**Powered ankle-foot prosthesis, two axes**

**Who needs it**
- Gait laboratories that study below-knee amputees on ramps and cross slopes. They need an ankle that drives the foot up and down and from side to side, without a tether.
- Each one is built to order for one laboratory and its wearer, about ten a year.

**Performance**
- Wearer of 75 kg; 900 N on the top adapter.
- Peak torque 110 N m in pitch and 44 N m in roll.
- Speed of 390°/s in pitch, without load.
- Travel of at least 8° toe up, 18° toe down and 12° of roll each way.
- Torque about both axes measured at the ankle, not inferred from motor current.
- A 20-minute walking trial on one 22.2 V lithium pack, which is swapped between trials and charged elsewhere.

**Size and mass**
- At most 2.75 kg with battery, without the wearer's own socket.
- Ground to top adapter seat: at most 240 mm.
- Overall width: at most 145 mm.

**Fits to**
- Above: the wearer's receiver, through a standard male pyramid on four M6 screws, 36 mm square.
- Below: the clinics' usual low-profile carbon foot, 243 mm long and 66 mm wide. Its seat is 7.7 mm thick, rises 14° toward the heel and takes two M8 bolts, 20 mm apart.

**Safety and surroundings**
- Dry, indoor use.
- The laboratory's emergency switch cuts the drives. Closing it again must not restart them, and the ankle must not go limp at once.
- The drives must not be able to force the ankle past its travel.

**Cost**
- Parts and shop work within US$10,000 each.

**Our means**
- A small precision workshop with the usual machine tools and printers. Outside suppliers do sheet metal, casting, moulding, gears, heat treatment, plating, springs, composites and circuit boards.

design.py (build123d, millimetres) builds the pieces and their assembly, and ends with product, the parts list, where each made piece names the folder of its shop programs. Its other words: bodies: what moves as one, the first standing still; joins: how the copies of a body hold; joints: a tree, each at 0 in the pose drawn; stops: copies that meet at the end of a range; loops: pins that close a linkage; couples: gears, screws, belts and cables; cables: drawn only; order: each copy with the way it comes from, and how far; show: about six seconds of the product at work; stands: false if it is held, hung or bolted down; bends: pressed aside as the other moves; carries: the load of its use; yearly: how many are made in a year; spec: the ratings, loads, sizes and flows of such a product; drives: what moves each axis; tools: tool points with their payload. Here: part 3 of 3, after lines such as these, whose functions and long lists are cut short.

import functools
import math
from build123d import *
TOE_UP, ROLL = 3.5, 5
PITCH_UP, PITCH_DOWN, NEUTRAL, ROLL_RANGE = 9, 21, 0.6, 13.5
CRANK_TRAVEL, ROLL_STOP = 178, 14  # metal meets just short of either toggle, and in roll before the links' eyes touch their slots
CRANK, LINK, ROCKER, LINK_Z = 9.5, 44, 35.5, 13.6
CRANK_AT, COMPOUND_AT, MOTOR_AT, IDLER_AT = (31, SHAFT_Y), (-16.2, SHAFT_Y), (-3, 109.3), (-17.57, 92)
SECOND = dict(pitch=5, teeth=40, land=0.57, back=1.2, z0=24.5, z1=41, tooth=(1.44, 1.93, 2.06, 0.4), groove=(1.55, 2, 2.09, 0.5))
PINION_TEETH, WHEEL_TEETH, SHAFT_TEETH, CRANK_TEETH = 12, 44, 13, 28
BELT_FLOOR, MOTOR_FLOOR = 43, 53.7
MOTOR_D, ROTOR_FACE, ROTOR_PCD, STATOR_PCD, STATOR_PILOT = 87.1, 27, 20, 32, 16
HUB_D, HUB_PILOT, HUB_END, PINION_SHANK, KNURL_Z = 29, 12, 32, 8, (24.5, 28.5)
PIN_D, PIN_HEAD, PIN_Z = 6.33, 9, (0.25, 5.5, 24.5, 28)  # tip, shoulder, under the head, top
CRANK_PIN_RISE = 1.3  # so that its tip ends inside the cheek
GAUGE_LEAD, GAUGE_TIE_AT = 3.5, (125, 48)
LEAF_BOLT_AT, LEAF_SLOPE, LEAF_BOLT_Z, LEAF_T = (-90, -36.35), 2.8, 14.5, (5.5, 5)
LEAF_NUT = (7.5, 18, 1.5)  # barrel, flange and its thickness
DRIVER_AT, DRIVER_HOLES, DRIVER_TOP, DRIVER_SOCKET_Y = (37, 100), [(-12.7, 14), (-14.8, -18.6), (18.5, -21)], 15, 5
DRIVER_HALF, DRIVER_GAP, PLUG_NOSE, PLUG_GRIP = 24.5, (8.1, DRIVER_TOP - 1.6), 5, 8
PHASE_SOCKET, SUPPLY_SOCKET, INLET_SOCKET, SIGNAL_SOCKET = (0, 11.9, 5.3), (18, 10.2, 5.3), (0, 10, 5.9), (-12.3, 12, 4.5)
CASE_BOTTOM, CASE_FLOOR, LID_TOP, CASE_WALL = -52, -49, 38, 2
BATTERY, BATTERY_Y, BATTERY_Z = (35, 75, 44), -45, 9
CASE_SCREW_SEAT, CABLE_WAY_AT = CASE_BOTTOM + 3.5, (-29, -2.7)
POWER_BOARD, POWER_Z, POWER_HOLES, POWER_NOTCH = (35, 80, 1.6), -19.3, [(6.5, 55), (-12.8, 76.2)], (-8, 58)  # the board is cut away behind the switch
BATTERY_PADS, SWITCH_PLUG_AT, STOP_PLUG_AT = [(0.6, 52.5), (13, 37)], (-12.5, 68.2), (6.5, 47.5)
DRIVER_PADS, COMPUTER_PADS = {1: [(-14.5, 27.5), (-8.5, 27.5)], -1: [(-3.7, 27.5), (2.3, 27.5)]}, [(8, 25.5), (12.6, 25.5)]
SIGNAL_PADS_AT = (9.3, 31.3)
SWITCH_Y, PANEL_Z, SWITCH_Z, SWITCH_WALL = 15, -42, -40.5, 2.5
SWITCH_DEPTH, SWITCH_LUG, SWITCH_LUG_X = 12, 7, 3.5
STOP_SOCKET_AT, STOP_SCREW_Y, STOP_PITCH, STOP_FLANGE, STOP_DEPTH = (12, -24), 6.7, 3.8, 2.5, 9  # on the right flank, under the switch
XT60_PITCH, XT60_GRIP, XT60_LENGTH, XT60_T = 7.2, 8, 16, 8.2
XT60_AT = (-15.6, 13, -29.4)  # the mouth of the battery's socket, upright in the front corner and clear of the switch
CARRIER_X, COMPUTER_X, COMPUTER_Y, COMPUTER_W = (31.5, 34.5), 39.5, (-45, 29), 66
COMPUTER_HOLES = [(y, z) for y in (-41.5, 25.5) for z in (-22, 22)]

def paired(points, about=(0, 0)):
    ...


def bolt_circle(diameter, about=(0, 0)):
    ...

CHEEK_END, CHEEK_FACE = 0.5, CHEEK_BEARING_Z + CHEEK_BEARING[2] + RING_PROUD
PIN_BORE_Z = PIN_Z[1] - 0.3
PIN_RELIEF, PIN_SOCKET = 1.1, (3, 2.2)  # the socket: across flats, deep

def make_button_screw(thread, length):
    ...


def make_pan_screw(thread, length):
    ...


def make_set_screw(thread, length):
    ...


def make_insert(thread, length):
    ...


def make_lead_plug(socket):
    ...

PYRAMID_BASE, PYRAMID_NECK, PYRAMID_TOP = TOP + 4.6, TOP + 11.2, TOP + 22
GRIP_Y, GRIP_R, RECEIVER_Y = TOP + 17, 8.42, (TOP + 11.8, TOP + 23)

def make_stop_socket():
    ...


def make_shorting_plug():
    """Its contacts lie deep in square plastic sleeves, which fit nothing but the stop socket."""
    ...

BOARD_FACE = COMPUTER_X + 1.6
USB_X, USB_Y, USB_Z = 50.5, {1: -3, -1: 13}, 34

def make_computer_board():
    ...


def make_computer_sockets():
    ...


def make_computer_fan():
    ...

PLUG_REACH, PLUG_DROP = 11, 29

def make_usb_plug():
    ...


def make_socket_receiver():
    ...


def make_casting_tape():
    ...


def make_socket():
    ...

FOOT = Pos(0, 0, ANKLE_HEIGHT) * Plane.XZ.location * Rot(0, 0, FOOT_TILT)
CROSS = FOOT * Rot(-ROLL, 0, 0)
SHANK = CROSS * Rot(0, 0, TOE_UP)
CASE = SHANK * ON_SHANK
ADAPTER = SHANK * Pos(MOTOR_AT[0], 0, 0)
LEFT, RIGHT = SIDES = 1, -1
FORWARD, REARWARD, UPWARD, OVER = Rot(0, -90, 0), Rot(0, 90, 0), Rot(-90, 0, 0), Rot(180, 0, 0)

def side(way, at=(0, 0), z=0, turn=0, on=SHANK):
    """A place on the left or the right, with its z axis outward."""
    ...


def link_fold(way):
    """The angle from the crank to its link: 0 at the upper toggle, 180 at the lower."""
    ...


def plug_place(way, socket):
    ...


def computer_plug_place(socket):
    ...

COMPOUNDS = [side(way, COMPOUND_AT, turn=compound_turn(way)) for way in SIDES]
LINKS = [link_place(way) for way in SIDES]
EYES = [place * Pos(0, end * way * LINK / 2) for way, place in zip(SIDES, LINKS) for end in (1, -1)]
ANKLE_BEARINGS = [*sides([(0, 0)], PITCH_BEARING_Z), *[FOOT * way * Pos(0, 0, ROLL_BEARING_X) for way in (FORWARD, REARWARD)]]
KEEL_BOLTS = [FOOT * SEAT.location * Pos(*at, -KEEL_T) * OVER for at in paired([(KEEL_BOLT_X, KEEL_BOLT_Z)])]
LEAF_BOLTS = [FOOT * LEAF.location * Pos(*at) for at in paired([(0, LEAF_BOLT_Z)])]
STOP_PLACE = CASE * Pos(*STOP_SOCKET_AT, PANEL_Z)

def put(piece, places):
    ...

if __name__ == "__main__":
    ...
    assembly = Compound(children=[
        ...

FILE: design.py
        STOP_PLACE * make_stop_socket(),  # Stop socket-1
        *put(make_pan_screw(2.2, 6.5), [STOP_PLACE * Pos(*at, -STOP_FLANGE) * OVER for at in paired([(0, STOP_SCREW_Y)])]),  # Panel screw
        STOP_PLACE * make_shorting_plug(),  # Shorting plug-1
        CASE * make_computer_board(),  # Computer board-1
        CASE * make_computer_sockets(),  # Computer sockets-1
        CASE * make_computer_fan(),  # Computer cooler-1
        *put(make_insert(2.5, 4), [CASE * Pos(COMPUTER_X, *at) * REARWARD for at in COMPUTER_HOLES]),  # Computer insert
        *put(make_button_screw(2.5, 6), [CASE * Pos(BOARD_FACE, *at) * REARWARD for at in COMPUTER_HOLES]),  # Computer screw
        *put(make_usb_plug(), [CASE * Pos(USB_X, USB_Y[way], way * USB_Z) * Rot(0, 90 - way * 90, 0) for way in SIDES]),  # USB plug
        computer_plug_place(INLET_SOCKET) * make_lead_plug(INLET_SOCKET),  # Inlet plug-1
        computer_plug_place(SIGNAL_SOCKET) * make_lead_plug(SIGNAL_SOCKET),  # Signal plug-1
        ADAPTER * make_socket_receiver(),  # Socket receiver-1
        *put(make_set_screw(8, 16), [ADAPTER * Rot(0, 90 * k, 0) * Pos(0, GRIP_Y, GRIP_R + 16) for k in range(4)]),  # Receiver screw
        ADAPTER * make_casting_tape(),  # Casting tape-1
        ADAPTER * make_socket(),  # Limb socket-1
    ])


# ---------------------------------------------------------------- product

def made(folder, material="aluminium 7075-T6", finish="aluminium", **more):
    return {"folder": folder, "material": material, "finish": finish, **more}


def printed(folder):
    return made(folder, "PA12", "#262324 plastic")


def unit(name, material, finish, grams, **more):
    return {"bought": name, "material": material, "finish": finish, "grams": grams, **more}


def thread(d, pitch, start, end, male=False):
    return {"male": male, "d": d, "pitch": pitch, "from": list(start), "to": list(end)}


def point(place, *at):
    return list((place * Pos(*at)).position) if at else list(place.position)


def direction(place, *way):
    return list((place * Pos(*way)).position - place.position)


def copies(name, count=1, first=1):
    return [f"{name}-{k}" for k in range(first, first + count)]


def step(names, place=None, way=(0, 0, 1), travel=40):
    return {"put": names, "from": direction(place, *way), "travel": travel} if place else {"put": names}


def dogleg_step(names, place, *moves):
    return {"put": names, "path": [direction(place, *move) for move in moves]}


MOTOR = "brushless outrunner motor 8108, 85 rpm/V, 22.2 V, 25 A peak"
DRIVER = "brushless motor driver module 22.2 V 25 A with encoder and strain bridge inputs"
COMPUTER = "single-board computer 5 V 15 W with fan"
CARBON_FOOT = "low-profile carbon prosthetic foot with split keel, heel leaf and sole"
ANKLE = "double-row ball bearing 3802-2RS, full complement, 15 x 24 x 7"
THIN = "thin section bearing 25.4 x 34.924 x 4.762, radial, 1.6 kN"
TORQUE_TUBE = "full-complement torque-tube ball bearing B541DD for oscillating duty, 26.99 x 38.1 x 7.14, 5 kN static"
SPHERICAL = "spherical plain bearing COM-4, 6.35 x 16.67 x 8.7"
# All screws and link pins that enter metal take medium thread-locker. The keel bolts' 6.7 of thread in 7075 is stronger than the bolts; longer ones would meet the links.
BLACK_SCREWS = {"Plate screw": "ISO7380 M3x12", "Tie screw": "ISO4762 M3x30", "Post screw": "ISO4762 M3x12",
                "Inner screw": "ISO7380 M3x6", "Outer screw": "ISO4762 M3x8", "Draw screw": "ISO7380 M3x12", "Idler screw": "ISO7380 M3x6", "Push screw": "ISO4026 M3x20",
                "Stator screw": "ISO7380 M3x6", "Hub screw": "ISO10642 M3x8", "Driver screw": "ISO4762 M2x16", "Bracket screw": "ISO4762 M3x10", "Bracket washer": "ISO7089 M3",
                "Bar screw": "ISO7380 M3x10", "Case screw": "ISO7380 M3x10", "Partition screw": "TAPPING 2.2x6.5", "Panel screw": "TAPPING 2.2x6.5"}
BRIGHT_SCREWS = {"Jack screw": "ISO4026 M3x16", "Cap screw": "ISO10642 M2x10", "Adapter screw": "ISO10642 M6x12", "Lid screw": "ISO4762 M3x40", "Computer screw": "ISO7380 M2.5x6"}
STOCK_PARTS = {"Leaf bolt": "ISO4017 M6x12", "Keel bolt": "ISO4017 M8x16", "Keel washer": "ISO7089 M8", "Plate dowel": "ISO2338 4x10", "Frame dowel": "ISO2338 3x24",
               "Inner washer": "ISO7089 M3", "Outer washer": "ISO7089 M3", "Draw washer": "ISO7089 M3", "Idler washer": "ISO7089 M3",
               "Board screw": "ISO7045 M2x6", "Stop screw": "ISO7045 M2x8", "Bar insert": "INSERT M3x8", "Lid insert": "INSERT M3x5", "Computer insert": "INSERT M2.5x4",
               **{f"{name} bearing {ring}": f"BEARING {code}" for name, code in (("Pinion", 695), ("Idler", 686), ("Shaft", 688)) for ring in ("outer", "inner")}}
CHEEK_THREAD = [thread(4, 0.7, (CRANK, 0, PIN_BORE_Z + CRANK_PIN_RISE), (CRANK, 0, CHEEK_END))]

pieces = {
    **{name: made(name.lower().replace(" ", "_")) for name in (
        "Central frame", "Left housing", "Right housing", "Ankle cross", "Front plate", "Sensing link", "Crank pulley", "Crank flange", "Compound shaft", "Compound wheel",
        "Wheel flange", "Shaft flange", "Left inner plate", "Right inner plate", "Outer plate", "Left idler slide", "Right idler slide", "Idler roller", "Pinion hub", "Pinion flange")},
    **{name: printed(name.lower().replace(" ", "_")) for name in ("Gauge cover lid", "Gauge cover base", "Encoder cap", "Carrier", "Battery case", "Battery lid")},
    **{name: made(name.lower().replace(" ", "_"), "stainless steel 303", "stainless steel") for name in ("Rear pivot", "Link spacer", "Pinion")},
    "Idler axle": made("idler_axle", "alloy steel 42CrMo4", "blackened steel"),
    "Foot bracket": made("foot_bracket", threads=[thread(4, 0.7, (ROCKER, 0, PIN_BORE_Z), (ROCKER, 0, -PIN_BORE_Z))]),
    "Left crank cheek": made("left_crank_cheek", threads=CHEEK_THREAD),
    "Right crank cheek": made("right_crank_cheek", threads=CHEEK_THREAD),
    "Link pin": made("link_pin", "stainless steel 420", "stainless steel", threads=[thread(4, 0.7, (0, 0, PIN_Z[1] - PIN_RELIEF), (0, 0, PIN_Z[0]), True)]),
    "Battery bracket": made("battery_bracket", "aluminium 6061-T6", "black anodised"),
    "Crank stop": made("crank_stop", "TPU", "black rubber"),
    "Battery pad": made("battery_pad", "foam", "black foam"),
    "Power board": made("power_board", "FR4", "green plastic"),
    "Encoder board": made("encoder_board", "FR4", "green plastic"),
    **{name: {"bought": size, "finish": "blackened steel"} for name, size in BLACK_SCREWS.items()},
    **{name: {"bought": size, "finish": "stainless steel"} for name, size in BRIGHT_SCREWS.items()},
    **{name: {"bought": size} for name, size in STOCK_PARTS.items()},
    "Encoder magnet": {"bought": "MAGNET 6x2.5"},  # magnetised across its diameter
    "Cover screw": unit("thread-forming precision screw for plastics, 1.6 x 4, low pan head 2.8 x 0.55", "steel", "blackened steel", 0.08, threads=[thread(1.6, -0.67, (0, 0, 0), (0, 0, -4), True)]),
    "Leaf washer": unit("large or penny washer ISO7093 M6, 18 x 1.6, zinc steel", "steel", "zinc steel", 2.8),
    "Load dowel": unit("hardened dowel pin 5 m6 x 30, steel, ISO 8734", "hardened steel, 60 HRC", "ground steel", 4.6),
    "Wheel key": unit("round-ended parallel key 4 x 4 x 10", "steel C45", "steel", 1.1),
    "Board spacer": unit("round spacer M2 x 3, bore 2.2, outside 4, nylon", "pa6", "natural white nylon", 0.03),
    "Keel": unit(CARBON_FOOT, "carbon composite", "#2b2926 plastic", 125),
    "Heel leaf": unit(CARBON_FOOT, "carbon composite", "#2b2926 plastic", 85),
    "Leaf nut": unit(CARBON_FOOT, "steel", "zinc steel", 3.2, threads=[thread(6, 1, (0, 0, -LEAF_T[0] - 0.2), (0, 0, -sum(LEAF_T) - LEAF_NUT[2]))]),
    "Heel tape": unit("self-adhesive cloth tape, 19 wide", "fabric", "black fabric", 1),
    "Sole": unit(CARBON_FOOT, "rubber", "black rubber", 60),
    "Ankle bearing outer": unit(ANKLE, "bearing steel", "steel", 7),
    "Ankle bearing inner": unit(ANKLE, "bearing steel", "steel", 4),
    "Crank bearing outer": unit(THIN, "bearing steel", "ground steel", 6.9),
    "Crank bearing inner": unit(THIN, "bearing steel", "ground steel", 4.6),
    "Cheek bearing outer": unit(TORQUE_TUBE, "bearing steel", "ground steel", 16),
    "Cheek bearing inner": unit(TORQUE_TUBE, "bearing steel", "ground steel", 9),
    "Link race": unit(SPHERICAL, "steel", "steel", 5),
    "Link ball": unit(SPHERICAL, "bearing steel", "chrome", 5),
    "Strain gauge": unit("foil strain gauge, tee rosette, 2 x 350 ohm", "polyimide", "#c8861e plastic", 0.05),
    **{f"{hand} first belt": unit("timing belt 3MGT high-torque, glass cord, 3 mm, 15 wide, endless, 219 long, 73 teeth", "rubber", "black rubber", 8, flexible=True) for hand in ("Left", "Right")},
    **{f"{hand} second belt": unit("timing belt 5MGT high-torque, glass cord, 5 mm, 15 wide, endless, 200 long, 40 teeth", "rubber", "black rubber", 11, flexible=True) for hand in ("Left", "Right")},
    "Motor base": unit(MOTOR, "aluminium 7075", "black anodised", 40, threads=[thread(3, 0.5, (*at, MOTOR_FLOOR), (*at, 48.5)) for at in bolt_circle(STATOR_PCD)]),
    "Motor stator": unit(MOTOR, "copper on silicon steel", "copper", 115),
    "Motor rotor": unit(MOTOR, "aluminium and steel", "black anodised", 85, threads=[thread(3, 0.5, (*at, ROTOR_FACE), (*at, HUB_END)) for at in bolt_circle(ROTOR_PCD)]),
    "Driver boards": unit(DRIVER, "FR4", "#14402a plastic", 22),
    "Driver parts": unit(DRIVER, "plastic", "black plastic", 10),
    "Pyramid adapter": unit("prosthetic four-hole male pyramid adapter, M6 on a 36 square", "titanium", "titanium", 60),
    "Battery": unit("lithium-polymer pack 6S 22.2 V 1600 mAh 120 C with balance lead", "lithium polymer", "blue plastic", 270),
    "Power switch": unit("snap-in round latching push switch, hole 15, two 4.8 mm lugs, 30 V 3 A", "plastic", "black plastic", 5),
    "Battery socket": unit("XT60 socket 60 A on the power board's leads", "nylon", "yellow plastic", 4),
    "Battery plug": unit("XT60 plug 60 A on the battery's leads", "nylon", "yellow plastic", 3.5),
    **{name: unit("cable tie 2.5 x 100", "pa6", "black plastic", 0.2) for name in ("Lead tie", "Gauge tie")},
    "Phase plug": unit("MR30 three-pole plug, 30 A peak, on the motor's leads", "nylon", "black plastic", 1.5),
    "Supply plug": unit("XT30 plug, 30 A peak, on the supply leads", "nylon", "black plastic", 1),
    "Inlet plug": unit("two-pole crimp plug 5 A, on the computer's leads", "nylon", "black plastic", 0.5),
    "Signal plug": unit("four-pole crimp plug 1 A, on the signal lead", "nylon", "black plastic", 0.5),
    "Stop socket": unit("two-pole signal panel socket 1 A, 3.8 pitch, with recessed pins", "nylon", "black plastic", 1.5),
    "Shorting plug": unit("two-pole signal plug 1 A, 3.8 pitch, with shrouded and linked sleeves", "nylon", "yellow plastic", 0.8),
    "Computer board": unit(COMPUTER, "FR4", "#0d5a60 plastic", 28),
    "Computer sockets": unit(COMPUTER, "steel", "nickel", 16),
    "Computer cooler": unit(COMPUTER, "plastic", "black plastic", 20),
    "USB plug": unit("right-angle USB A plug on its lead", "PVC", "black plastic", 6),
    # The wearer brings these from the prosthetist; the socket is clear, over a black liner
    "Socket receiver": unit("the wearer's pyramid receiver", "titanium", "titanium", 90, prop=True,
                            threads=[thread(8, 1.25, (x * 9.5, GRIP_Y, z * 9.5), (x * 27, GRIP_Y, z * 27)) for x, z in ((1, 0), (0, 1), (-1, 0), (0, -1))]),
    "Receiver screw": {"bought": "ISO4026 M8x16", "finish": "stainless steel", "prop": True},
    "Casting tape": unit("the wearer's wrap of glass casting tape", "glass fibre", "#d9d8a4 plastic", 200, prop=True),
    "Limb socket": unit("the wearer's check socket", "PETG", "#3a3b42 plastic", 420, prop=True),
}

TOWARD_TOE, TOWARD_HEEL, UP, DOWN, INWARD = (-1, 0, 0), (1, 0, 0), (0, 1, 0), (0, -1, 0), (0, 0, -1)
ANKLE_RINGS = [[f"Ankle bearing outer-{k}", f"Ankle bearing inner-{k}"] for k in (1, 2, 3, 4)]
FRAME_DOWELS, COMPUTER_PLUGS = ["Load dowel-1", "Frame dowel-1"], ["Inlet plug-1", "Signal plug-1"]
COMPUTER_PARTS = ["Computer board-1", "Computer sockets-1", "Computer cooler-1"]

bodies = {
    "foot": ["Keel-1", "Heel leaf-1", "Sole-1", "Heel tape-1", "Foot bracket-1", "Front plate-1", "Rear pivot-1", *copies("Ankle bearing inner", 2, 3), *copies("Link spacer", 4),
             *[copy for name in ("Leaf nut", "Leaf washer", "Leaf bolt", "Keel washer", "Keel bolt", "Plate dowel", "Plate screw") for copy in copies(name, 2)]],
    "cross": ["Ankle cross-1", *copies("Ankle bearing outer", 4)],
}
joins = [
    ["Rear pivot-1", "Foot bracket-1", "press"], *[[dowel, "Foot bracket-1", "press"] for dowel in copies("Plate dowel", 2)],
    *[[ring, "Ankle cross-1", "press"] for ring in copies("Ankle bearing outer", 4)],
    *[[dowel, "Central frame-1", "press"] for dowel in FRAME_DOWELS],
    # The inserts are knurled, and melted into the nylon
    *[[insert, "Carrier-1", "press"] for insert in copies("Bar insert", 8) + copies("Computer insert", 4)], ["Lid insert-1", "Battery case-1", "press"],
    # Plugs are gripped by their sprung contacts, and pull out by hand
    *[[plug, "Computer sockets-1", "press"] for plug in copies("USB plug", 2)], ["Shorting plug-1", "Stop socket-1", "press"], ["Battery plug-1", "Battery socket-1", "press"],
    *[[f"{name} plug-{k}", f"Driver parts-{k}", "press"] for name in ("Phase", "Supply") for k in (1, 2)], *[[plug, "Computer sockets-1", "press"] for plug in COMPUTER_PLUGS],
    ["Power switch-1", "Battery lid-1", "snap"], ["Battery lid-1", "Battery case-1", "snap"], ["Battery pad-1", "Battery lid-1", "glue"],
    ["Battery socket-1", "Battery case-1", "snap"], ["Sole-1", "Keel-1", "glue"], ["Sole-1", "Heel leaf-1", "glue"],
    *[[name, "Heel leaf-1", "glue"] for name in ["Heel tape-1", *copies("Leaf nut", 2)]],
    ["Computer sockets-1", "Computer board-1", "solder"], ["Computer cooler-1", "Computer board-1", "glue"],  # the cooler comes fitted by the computer's maker
    # The receiver is bedded to the socket in resin, and the tape sets hard round both
    ["Casting tape-1", "Socket receiver-1", "glue"], ["Limb socket-1", "Casting tape-1", "glue"],
]
# The whole roll is there from 3 degrees toe up to 15 toe down, and narrows toward the toggles
joints = [
    {"name": "roll", "type": "hinge", "on": "foot", "moves": "cross", "at": point(FOOT), "axis": direction(FOOT, 1, 0, 0), "range": [ROLL - ROLL_RANGE, ROLL + ROLL_RANGE]},
    {"name": "pitch", "type": "hinge", "on": "cross", "moves": "shank", "at": point(CROSS), "axis": direction(CROSS, 0, 0, 1),
     "range": [NEUTRAL - PITCH_DOWN - TOE_UP, NEUTRAL + PITCH_UP - TOE_UP], "after": {"roll": ROLL}},
]
loops, couples, bends, groups, inside_steps, pin_steps, outside_steps, bracket_steps = [], [], [], [], [], [], [], []

for k, (way, hand) in enumerate(zip(SIDES, ("Left", "Right"))):
    def own(name, count=1):
        return copies(name, count, k * count + 1)

    def rings(name, which=0, count=2):
        return [own(f"{name} bearing {ring}", count)[which] for ring in ("outer", "inner")]

    out, low = side(way), hand.lower()
    crank, link, compound, idler, rotor = (f"{low} {name}" for name in ("crank", "link", "compound", "idler", "rotor"))
    housing, cheek, plate, slide, first_belt, second_belt = (f"{hand} {name}-1" for name in ("housing", "crank cheek", "inner plate", "idler slide", "first belt", "second belt"))
    pulley, shaft, wheel, roller, axle, pinion, hub, bar = (own(name)[0] for name in (
        "Crank pulley", "Compound shaft", "Compound wheel", "Idler roller", "Idler axle", "Pinion", "Pinion hub", "Sensing link"))
    races, balls, pins, gauges = (own(name, 2) for name in ("Link race", "Link ball", "Link pin", "Strain gauge"))
    cheek_rings, crank_rings = rings("Cheek", 0, 1), rings("Crank", 0, 1)

    bodies["foot"] += [balls[1], pins[1]]
    bodies[crank] = [pulley, cheek, balls[0], pins[0], *own("Crank flange"), *own("Post screw"), cheek_rings[1], crank_rings[0]]
    bodies[link] = [bar, *races, *gauges, *own("Gauge cover lid"), *own("Gauge cover base"), *own("Cover screw", 3)]
    bodies[compound] = [shaft, wheel, *own("Wheel key"), *own("Wheel flange"), *own("Shaft flange"), *own("Shaft bearing inner", 2)]
    bodies[idler] = [roller, *own("Idler bearing outer", 2)]
    bodies[rotor] = [*own("Motor rotor"), pinion, hub, *own("Pinion flange"), *own("Hub screw", 4), *own("Pinion bearing inner"), *own("Encoder magnet")]

    joins += [[*pair, "press"] for pair in [
        (cheek_rings[1], cheek), (crank_rings[0], pulley), (*own("Pinion bearing inner"), pinion),
        *[(ring, shaft) for ring in own("Shaft bearing inner", 2)], *[(ring, roller) for ring in own("Idler bearing outer", 2)],
        (races[0], bar), (races[1], bar), (*own("Crank flange"), pulley), (wheel, shaft), (*own("Wheel flange"), wheel), (*own("Shaft flange"), shaft),
        (axle, slide), (pinion, hub), (*own("Pinion flange"), pinion)]]
    joins += [[gauges[0], bar, "glue"], [gauges[1], bar, "glue"], [*own("Encoder magnet"), *own("Motor rotor"), "glue"]]
    bends += [[stop, cheek] for stop in own("Crank stop", 2)]

    joints += [{"name": name, "type": "hinge", "on": "shank", "moves": name, "at": point(side(way, at, z)), "axis": direction(SHANK, 0, 0, 1)}
               for name, at, z in ((crank, CRANK_AT, LINK_Z), (compound, COMPOUND_AT, SECOND["z0"]), (idler, IDLER_AT, LINK_Z), (rotor, MOTOR_AT, SECOND["z1"]))]
    joints.append({"name": link, "type": "ball", "on": crank, "moves": link, "at": point(EYES[2 * k]), "axis": direction(SHANK, 0, 0, 1),
                   "range": {"tilt": [-ROLL_RANGE, ROLL_RANGE], "lean": [-ROLL_RANGE, ROLL_RANGE], "turn": [-link_fold(way), 180 - link_fold(way)]}})
    loops.append({"between": [link, "foot"], "type": "ball", "at": point(EYES[2 * k + 1]), "axis": direction(FOOT, 0, 0, 1)})
    couples += [{"follows": compound, "drive": crank, "between": [shaft, pulley], "belt": second_belt, "ratio": CRANK_TEETH / SHAFT_TEETH},
                {"follows": rotor, "drive": compound, "between": [pinion, wheel], "belt": first_belt, "ratio": WHEEL_TEETH / PINION_TEETH},
                {"follows": idler, "drive": compound, "between": [roller, wheel], "belt": first_belt, "crossed": True}]

    groups += [{"group": f"{low} {name}", "steps": steps} for name, steps in {
        "link": [step([bar]), *[step([race, ball], LINKS[k]) for race, ball in zip(races, balls)], step(gauges[:1], LINKS[k]), step(gauges[1:], LINKS[k], INWARD),
                 step(own("Gauge cover base"), LINKS[k], INWARD), step(own("Gauge cover lid"), LINKS[k]), step(own("Cover screw", 3), LINKS[k])],
        "cheek": [step([cheek]), step(cheek_rings, out, INWARD)],
        "crank": [step([pulley]), step(own("Crank flange"), out, INWARD), step([f"@{link}"], out, INWARD), step([f"@{low} cheek"], out, INWARD),
                  step(own("Post screw"), out), step(pins[:1], out, travel=50), step(crank_rings, out)],
        "compound": [step([shaft]), step(own("Wheel key"), COMPOUNDS[k], (1, 0, 0)), step([wheel], out, INWARD), step(own("Wheel flange"), out, INWARD),
                     step(rings("Shaft"), out, INWARD), *[step(names, out) for names in ([first_belt], [second_belt], own("Shaft flange"), rings("Shaft", 1))]],
        "roller": [step([roller]), step(rings("Idler"), out, INWARD), step(rings("Idler", 1), out)],
        "idler": [step([slide]), step([axle], out), step([f"@{low} roller"], out), step(own("Idler washer"), out), step(own("Idler screw"), out)],
        "pinion": [step([hub]), step([pinion], out, INWARD), step(own("Pinion flange"), out, INWARD),
                   step(rings("Pinion", 0, 1), out, INWARD)],
        "motor": [step(own("Motor base") + own("Motor stator") + own("Motor rotor")), step(own("Encoder magnet"), out), step([f"@{low} pinion"], out, INWARD),
                  step(own("Hub screw", 4), out, INWARD)],
    }.items()]
    # The tensioners stand slack here, and the first belt is spread by hand over the pinion's flange as the motor goes in
    inside_steps += [step(names, out, travel=60) for names in (
        own("Crank stop", 2), own("Stop screw", 2), own("Driver boards") + own("Driver parts"), own("Driver screw", 3),
        [plate], [f"@{idler}"], own("Inner washer", 6), own("Inner screw", 6), [f"@{crank}"], [f"@{compound}"], [f"@{low} motor"])]
    pin_steps += [step(own("Link spacer", 2), FOOT, TOWARD_HEEL), step(pins[1:], side(way, on=FOOT), travel=60)]
    outside_steps += [step(names, out, travel=70) for names in (
        [housing], own("Tie screw", 4), own("Stator screw", 4), own("Outer plate"), own("Outer washer", 4), own("Outer screw", 4),
        own("Board spacer", 2), own("Encoder board"), own("Board screw", 2), own("Encoder cap"), own("Cap screw", 2))]
    bracket_steps += [step(names, out) for names in (own("Battery bracket"), own("Bracket washer", 2), own("Bracket screw", 2))]

order = [
    *groups,
    {"group": "cross", "steps": [step(["Ankle cross-1"]), *[step(pair, place) for pair, place in zip(ANKLE_RINGS, ANKLE_BEARINGS)]]},
    {"group": "ankle", "steps": [step(["Foot bracket-1"]), *[step(names, FOOT, TOWARD_TOE, 70) for names in (
        ["Rear pivot-1"], copies("Plate dowel", 2), ["@cross"], ["Front plate-1"], copies("Plate screw", 2))]]},
    {"group": "foot", "steps": [step(["Keel-1", "Heel leaf-1", "Sole-1", *copies("Leaf nut", 2)]), step(copies("Leaf washer", 2), LEAF_BOLTS[0]), step(copies("Leaf bolt", 2), LEAF_BOLTS[0])]},
    {"group": "carrier", "steps": [step(["Carrier-1"]), step(copies("Bar insert", 2), CASE), step(copies("Bar insert", 2, 3), CASE, INWARD), step(copies("Bar insert", 4, 5), CASE, UP),
                                   *[step(names, CASE, TOWARD_HEEL) for names in (copies("Computer insert", 4), COMPUTER_PARTS, copies("Computer screw", 4))]]},
    {"group": "lid", "steps": [step(["Battery lid-1"]), step(["Battery pad-1"], CASE, DOWN), step(["Power switch-1"], CASE, INWARD)]},
    {"group": "socket", "steps": [step(["Limb socket-1"]), {"put": ["Casting tape-1"], "in_place": "wound"}, step(["Socket receiver-1"], SHANK, DOWN)]},
    *[{"group": f"keel bolt {k}", "steps": [step([f"Keel washer-{k}"]), step([f"Keel bolt-{k}"], KEEL_BOLTS[0])]} for k in (1, 2)],
    step(["Central frame-1"]), step(FRAME_DOWELS, SHANK), *inside_steps,
    step(["@ankle"], FOOT, DOWN), *pin_steps, *outside_steps,
    # The second belts are tensioned, then the first; only then are the lock screws drawn tight: the plates' through the windows,
    # and the idlers' through the front slots, where the short leg of a 2 mm key has 20 of room under the rotor
    *[step(copies(name, 2), SHANK, TOWARD_TOE) for name in ("Draw washer", "Draw screw", "Jack screw", "Push screw")],
    step(["@foot"], KEEL_BOLTS[0]), *[dogleg_step([f"@keel bolt {k}"], KEEL_BOLTS[0], (0, 0, 14.8), (60, 0, 0)) for k in (1, 2)],
    {"put": ["Heel tape-1"], "in_place": "wound"}, step(["Pyramid adapter-1"], SHANK, UP), step(copies("Adapter screw", 4), SHANK, UP),
    *bracket_steps, step(["@carrier"], CASE, UP), step(copies("Bar screw", 2), CASE), step(copies("Bar screw", 2, 3), CASE, INWARD),
    *[step(names, CASE, UP, 100) for names in (["Battery case-1"], copies("Case screw", 4), ["Lid insert-1"])],
    dogleg_step(["Power board-1"], CASE, (0, 2.5, 0), (0, 0, -3), (0, 100, 0)), {"put": ["Lead tie-1", "Gauge tie-1"], "in_place": "tied"},
    *[step(copies(name, 2), SHANK, TOWARD_HEEL, 15) for name in ("Phase plug", "Supply plug")], step(COMPUTER_PLUGS, CASE, DOWN, 15),
    # The stop socket comes with its leads and their plug, which goes through the hole ahead of it and onto the board at the case's rim
    *[step(names, CASE, INWARD) for names in (copies("Partition screw", 2), ["Stop socket-1"], copies("Panel screw", 2), ["Shorting plug-1"], ["USB plug-2"])],
    step(["USB plug-1"], CASE), step(["Battery socket-1"], CASE, UP, 15), step(["Battery-1"], CASE, UP, 100), step(["Battery plug-1"], CASE, UP, 30),
    *[step(names, CASE, UP, 100) for names in (["@lid"], ["Lid screw-1"])],
    # The case is swung back in its slots while the key turns the rear set screw
    step(["@socket"], SHANK, UP), *[dogleg_step([f"Receiver screw-{k + 1}"], SHANK * Rot(0, 90 * k, 0), (0, 0, 19), (-70 if k < 2 else 70, 0, 0)) for k in range(4)],
]
elsewhere = {copy for members in bodies.values() for copy in members}
bodies["shank"] = [copy for entry in order for move in entry.get("steps", [entry]) for copy in move["put"] if copy[0] != "@" and copy not in elsewhere]


def route(place, points, way=LEFT):
    return [(place * Pos(x, y, way * z)).position for x, y, z in points]


def cable(d, colour, points, start="shank"):
    legs = [(b - a).normalized() for a, b in zip(points, points[1:])]
    headings = [(a + b).normalized() for a, b in zip(legs[:1] + legs, legs + legs[-1:])]
    return {"d": d, "finish": f"{colour} rubber", "through": [["shank" if k else start, list(at), list(way)] for k, (at, way) in enumerate(zip(points, headings))]}


# Rails: 22.2 V, 50 A peak, from the battery's XT60 on two 4 mm2 silicone leads to the power board; from there through a 25 A fuse and a MOSFET to each driver.
#   5 V, 5 A from the board's step-down regulator, behind a 2 A fuse and the power switch, to the computer and its fan; 3.3 V, 5 mA to the board's own monitor and latch.
#   The MOSFETs conduct only after the computer has set the latch, which holds itself through the stop loop (3.3 V, 2 mA): the shorting plug, or the laboratory's
#   emergency switch in its place. Once the loop has opened, they stay off until the computer sets it anew. A four-core lead carries ARM, LIVE, LOW and ground.
#   Whenever they are off, another MOSFET shorts each driver's supply, so that the motor brakes through the bridge's diodes. There is no holding brake.
#   At 21.5 V, smoothed over a stride, the buzzer sounds and LOW tells the computer, minutes ahead, to park the ankle while the foot is in the air. At 19.5 V
#   all is latched off until the switch is cycled; both levels hold to 2.5%. The pack is taken out to be balanced and charged.
#   5 V, 50 mA from each driver to its encoder and its strain bridge. After each arming the cranks are homed on their stops, before the wearer stands.
# On each side: the motor has three 25 A phase leads with a plug to its driver; the encoder a six-core SPI lead; the link's bridge a braided four-core lead;
#   and the driver a red and a black 1.5 mm2 PTFE supply lead with a plug from the power board, and a USB lead from the computer.
cables = []
BOARD_TOP, SOCKET_Z, (WAY_Z, WAY_X) = POWER_Z - POWER_BOARD[2], DRIVER_TOP + 2.5, CABLE_WAY_AT


def into_plug(way, socket, pole):
    return route(plug_place(way, socket), [(PLUG_GRIP + run, way * pole, 0) for run in (5, 0)])


def out_of_case(at, x, z):
    """From a pad of the power board down through the cable way."""
    pad_x, y = -at[0], CASE_FLOOR + at[1]
    return route(CASE, [(pad_x, y, BOARD_TOP), (pad_x, y - 0.5, BOARD_TOP - 3), ((pad_x + x) / 2, y - 11, z), (x, CASE_FLOOR + 7, z), (x, CASE_BOTTOM - 1, z), (x, -62, z)])


for way, hand, link_at in zip(SIDES, ("left", "right"), LINKS):
    for start, tip, pole in ((112, 117, 3.5), (107, 102, 0), (102, 76, -3.5)):
        bight = [(38, 0, 51.4), (48, 0, 51.4), (78, 0.7, 51), (92, 1, 46), (96, 1, 36)]
        cables.append(cable(2.6, "black", route(SHANK, [*[(x, start + share * (tip - start), z) for x, share, z in bight], (89, (tip + DRIVER_AT[1]) / 2, 17)], way)
                            + into_plug(way, PHASE_SOCKET, pole)))
    cables.append(cable(3, "black", route(SHANK, [(14, 109.3, 57.7), (24, 109.3, 57.8), (53, 97, 60), (80, 85, 63), (93, 82, 55), (100, 84, 40), (92, 90, 29),
                                                  (64, 99, 23.8), (46, 102, 21.8), (35, 109, 19.3), (33, 117, 18.8)], way)))
    loop = [(84, 11, 6), (109, 17, 2), (*GAUGE_TIE_AT, 1.9), (112, 80, 3), (84, 93, 19), (70, 95, 18), (61, 95, SOCKET_Z)]
    cables.append(cable(GAUGE_LEAD, "black", route(link_at, [(7, 0, 0), (23, 0, 0)]) + route(SHANK, loop, way), f"{hand} link"))
    plug = [(USB_X, USB_Y[way] - PLUG_DROP - drop, USB_Z + PLUG_REACH) for drop in (0, 8)]
    cables.append(cable(3.5, "black", route(CASE, plug, way) + route(SHANK, [(107, 132, 41), (97, 119, 29), (80, 109, 21.5), (70, 105, 18), (61, 105, SOCKET_Z)], way)))
    for at, colour, pole in zip(DRIVER_PADS[way], ("red", "black"), (2.5, -2.5)):
        across = [(68, 137 + pole / 2, -23), (80, 129 + pole / 2, -8), (82, 120 + pole, 6)] if way == LEFT else [(63.5, 136 + pole / 2, -30), (70 + pole / 2, 128 + pole / 2, -22), (73 + pole / 2, 113, -5), (79 + pole / 2, 95, -2), (82, 85 + pole, -7)]
        cables.append(cable(2.2, colour, out_of_case(at, WAY_X + 2.9 * way + pole / 2, WAY_Z - 1.5) + route(SHANK, across) + into_plug(way, SUPPLY_SOCKET, pole)))
for way, colour, at, (pad_x, pad_y) in zip((-1, 1), ("red", "black"), COMPUTER_PADS, BATTERY_PADS):
    x, top, foot, z = XT60_AT[0], XT60_AT[1] + XT60_GRIP, XT60_AT[1] - XT60_LENGTH, XT60_AT[2] - way * XT60_PITCH / 2
    cables.append(cable(3.4, colour, route(CASE, [(-BATTERY[0] / 2, 1, 2 * way - 8), (-19.4, 6, 2 * way - 8), (-19.4, top - 2, 2 * way - 8), (-17.8, 29 + 1.9 * way, -18.7 - way),
                                                  (x, top + 1.5, z), (x, top, z)])))
    end = (-pad_x, CASE_FLOOR + pad_y)
    bight = [(-8, foot - 8, -27.5), (end[0], foot - 1, -28.5)] if way < 0 else [(x + 1, end[1] + 1.5, -30.5)]
    cables.append(cable(3.4, colour, route(CASE, [(x, foot, z), (x, foot - 1.5, z), *bight, (*end, BOARD_TOP - 1.5), (*end, BOARD_TOP)])))
    (x, y), end = (STOP_SOCKET_AT[0], STOP_SOCKET_AT[1] + way * STOP_PITCH / 2), (-STOP_PLUG_AT[0], CASE_FLOOR + STOP_PLUG_AT[1] + way)
    cables.append(cable(1.2, "red", route(CASE, [(x, y, PANEL_Z + STOP_DEPTH), (x - 1, y, PANEL_Z + STOP_DEPTH + 1.2), (x - 6, y + 2, -32.5), (1 + way, -14, -34),
                                                 (end[0], end[1] - 5, -33), (*end, BOARD_TOP - 9), (*end, BOARD_TOP - 5)])))
    # The switch's leads hang in a loop down the flank, long enough to lay the lid aside
    x, z, end = -way * SWITCH_LUG_X, SWITCH_Z + SWITCH_DEPTH + SWITCH_LUG - 2, (-SWITCH_PLUG_AT[0], CASE_FLOOR + SWITCH_PLUG_AT[1] + 1.25 * way)
    cables.append(cable(1.2, "red", route(CASE, [(x, SWITCH_Y - 2, z), (x, SWITCH_Y - 7, z - 2), (x, 2, -33), (-3 - way, -8, -36.5), (-3 - way, -30, -36), (2, -36 - way, -35.5),
                                                 (6 + way, -28, -36), (9 + way, -6, -36), (end[0] + way, 10, -35.5), (*end, BOARD_TOP - 11), (*end, BOARD_TOP - 6)])))
    cables.append(cable(1.6, colour, out_of_case(at, WAY_X - 2 - way, WAY_Z + 2.3) + route(CASE, [(10, -70 - way, -24), (28, -70, -12 - way), (42, -66, -2 - 2 * way)])
                        + route(computer_plug_place(INLET_SOCKET), [(PLUG_GRIP + run, -2 * way, 0) for run in (5, 0)])))
cables.append(cable(2.4, "grey", out_of_case(SIGNAL_PADS_AT, WAY_X + 2.5, WAY_Z + 2) + route(CASE, [(10, -66, -25), (28, -66.5, -20), (41, -64, -14)])
                    + route(computer_plug_place(SIGNAL_SOCKET), [(PLUG_GRIP + run, 0, 0) for run in (5, 0)])))

product = {
    "name": "Powered two-axis ankle-foot prosthesis",
    "yearly": 10,
    "pieces": pieces,
    "bodies": bodies,
    "joins": joins,
    "joints": joints,
    "stops": [{"joint": "roll", "at": ROLL + way * ROLL_STOP, "between": ["Ankle cross-1", "Foot bracket-1"]} for way in SIDES],
    "loops": loops,
    "couples": couples,
    "bends": bends,
    "cables": cables,
    "order": order,
    # Each motor gives 0.088 N m/A, at 10 A for good and 25 A at the peak, through at least 29:1 in pitch and 11:1 in roll, less the belts' losses.
    # Both motors drive both axes: the same way for pitch, and against each other for roll
    "drives": [{"joint": "pitch", "with": "roll", "by": ["Motor stator-1", "Motor rotor-1"], "rated": 44, "peak": 110, "speed": 390, "brake": False},
               {"joint": "roll", "with": "pitch", "by": ["Motor stator-2", "Motor rotor-2"], "rated": 17, "peak": 44, "speed": 900, "brake": False}],
    "tools": [{"on": "Pyramid adapter-1", "at": point(ADAPTER, 0, PYRAMID_TOP, 0), "payload_kg": 75}],
    "show": [{"move": {"pitch": -13, "roll": ROLL}, "seconds": 0.8}, {"move": {"pitch": 5}, "seconds": 1.2}, {"move": {"pitch": -22}, "seconds": 0.8},
             {"move": {"pitch": -6}, "seconds": 0.7}, {"move": {"roll": ROLL + 12}, "seconds": 0.8}, {"move": {"roll": ROLL - 12}, "seconds": 1.1},
             {"move": {"pitch": 0, "roll": 0}, "seconds": 0.6}],
    "stands": False,  # it is worn: the wearer's limb holds it upright
    "carries": [{"on": ["Pyramid adapter-1"], "newtons": 900}],
    "spec": {"grams": 2750 + 735, "volts": 22.2, "loads": [{"joint": "pitch", "newton_metres": 110}, {"joint": "roll", "newton_metres": 44}]},
}
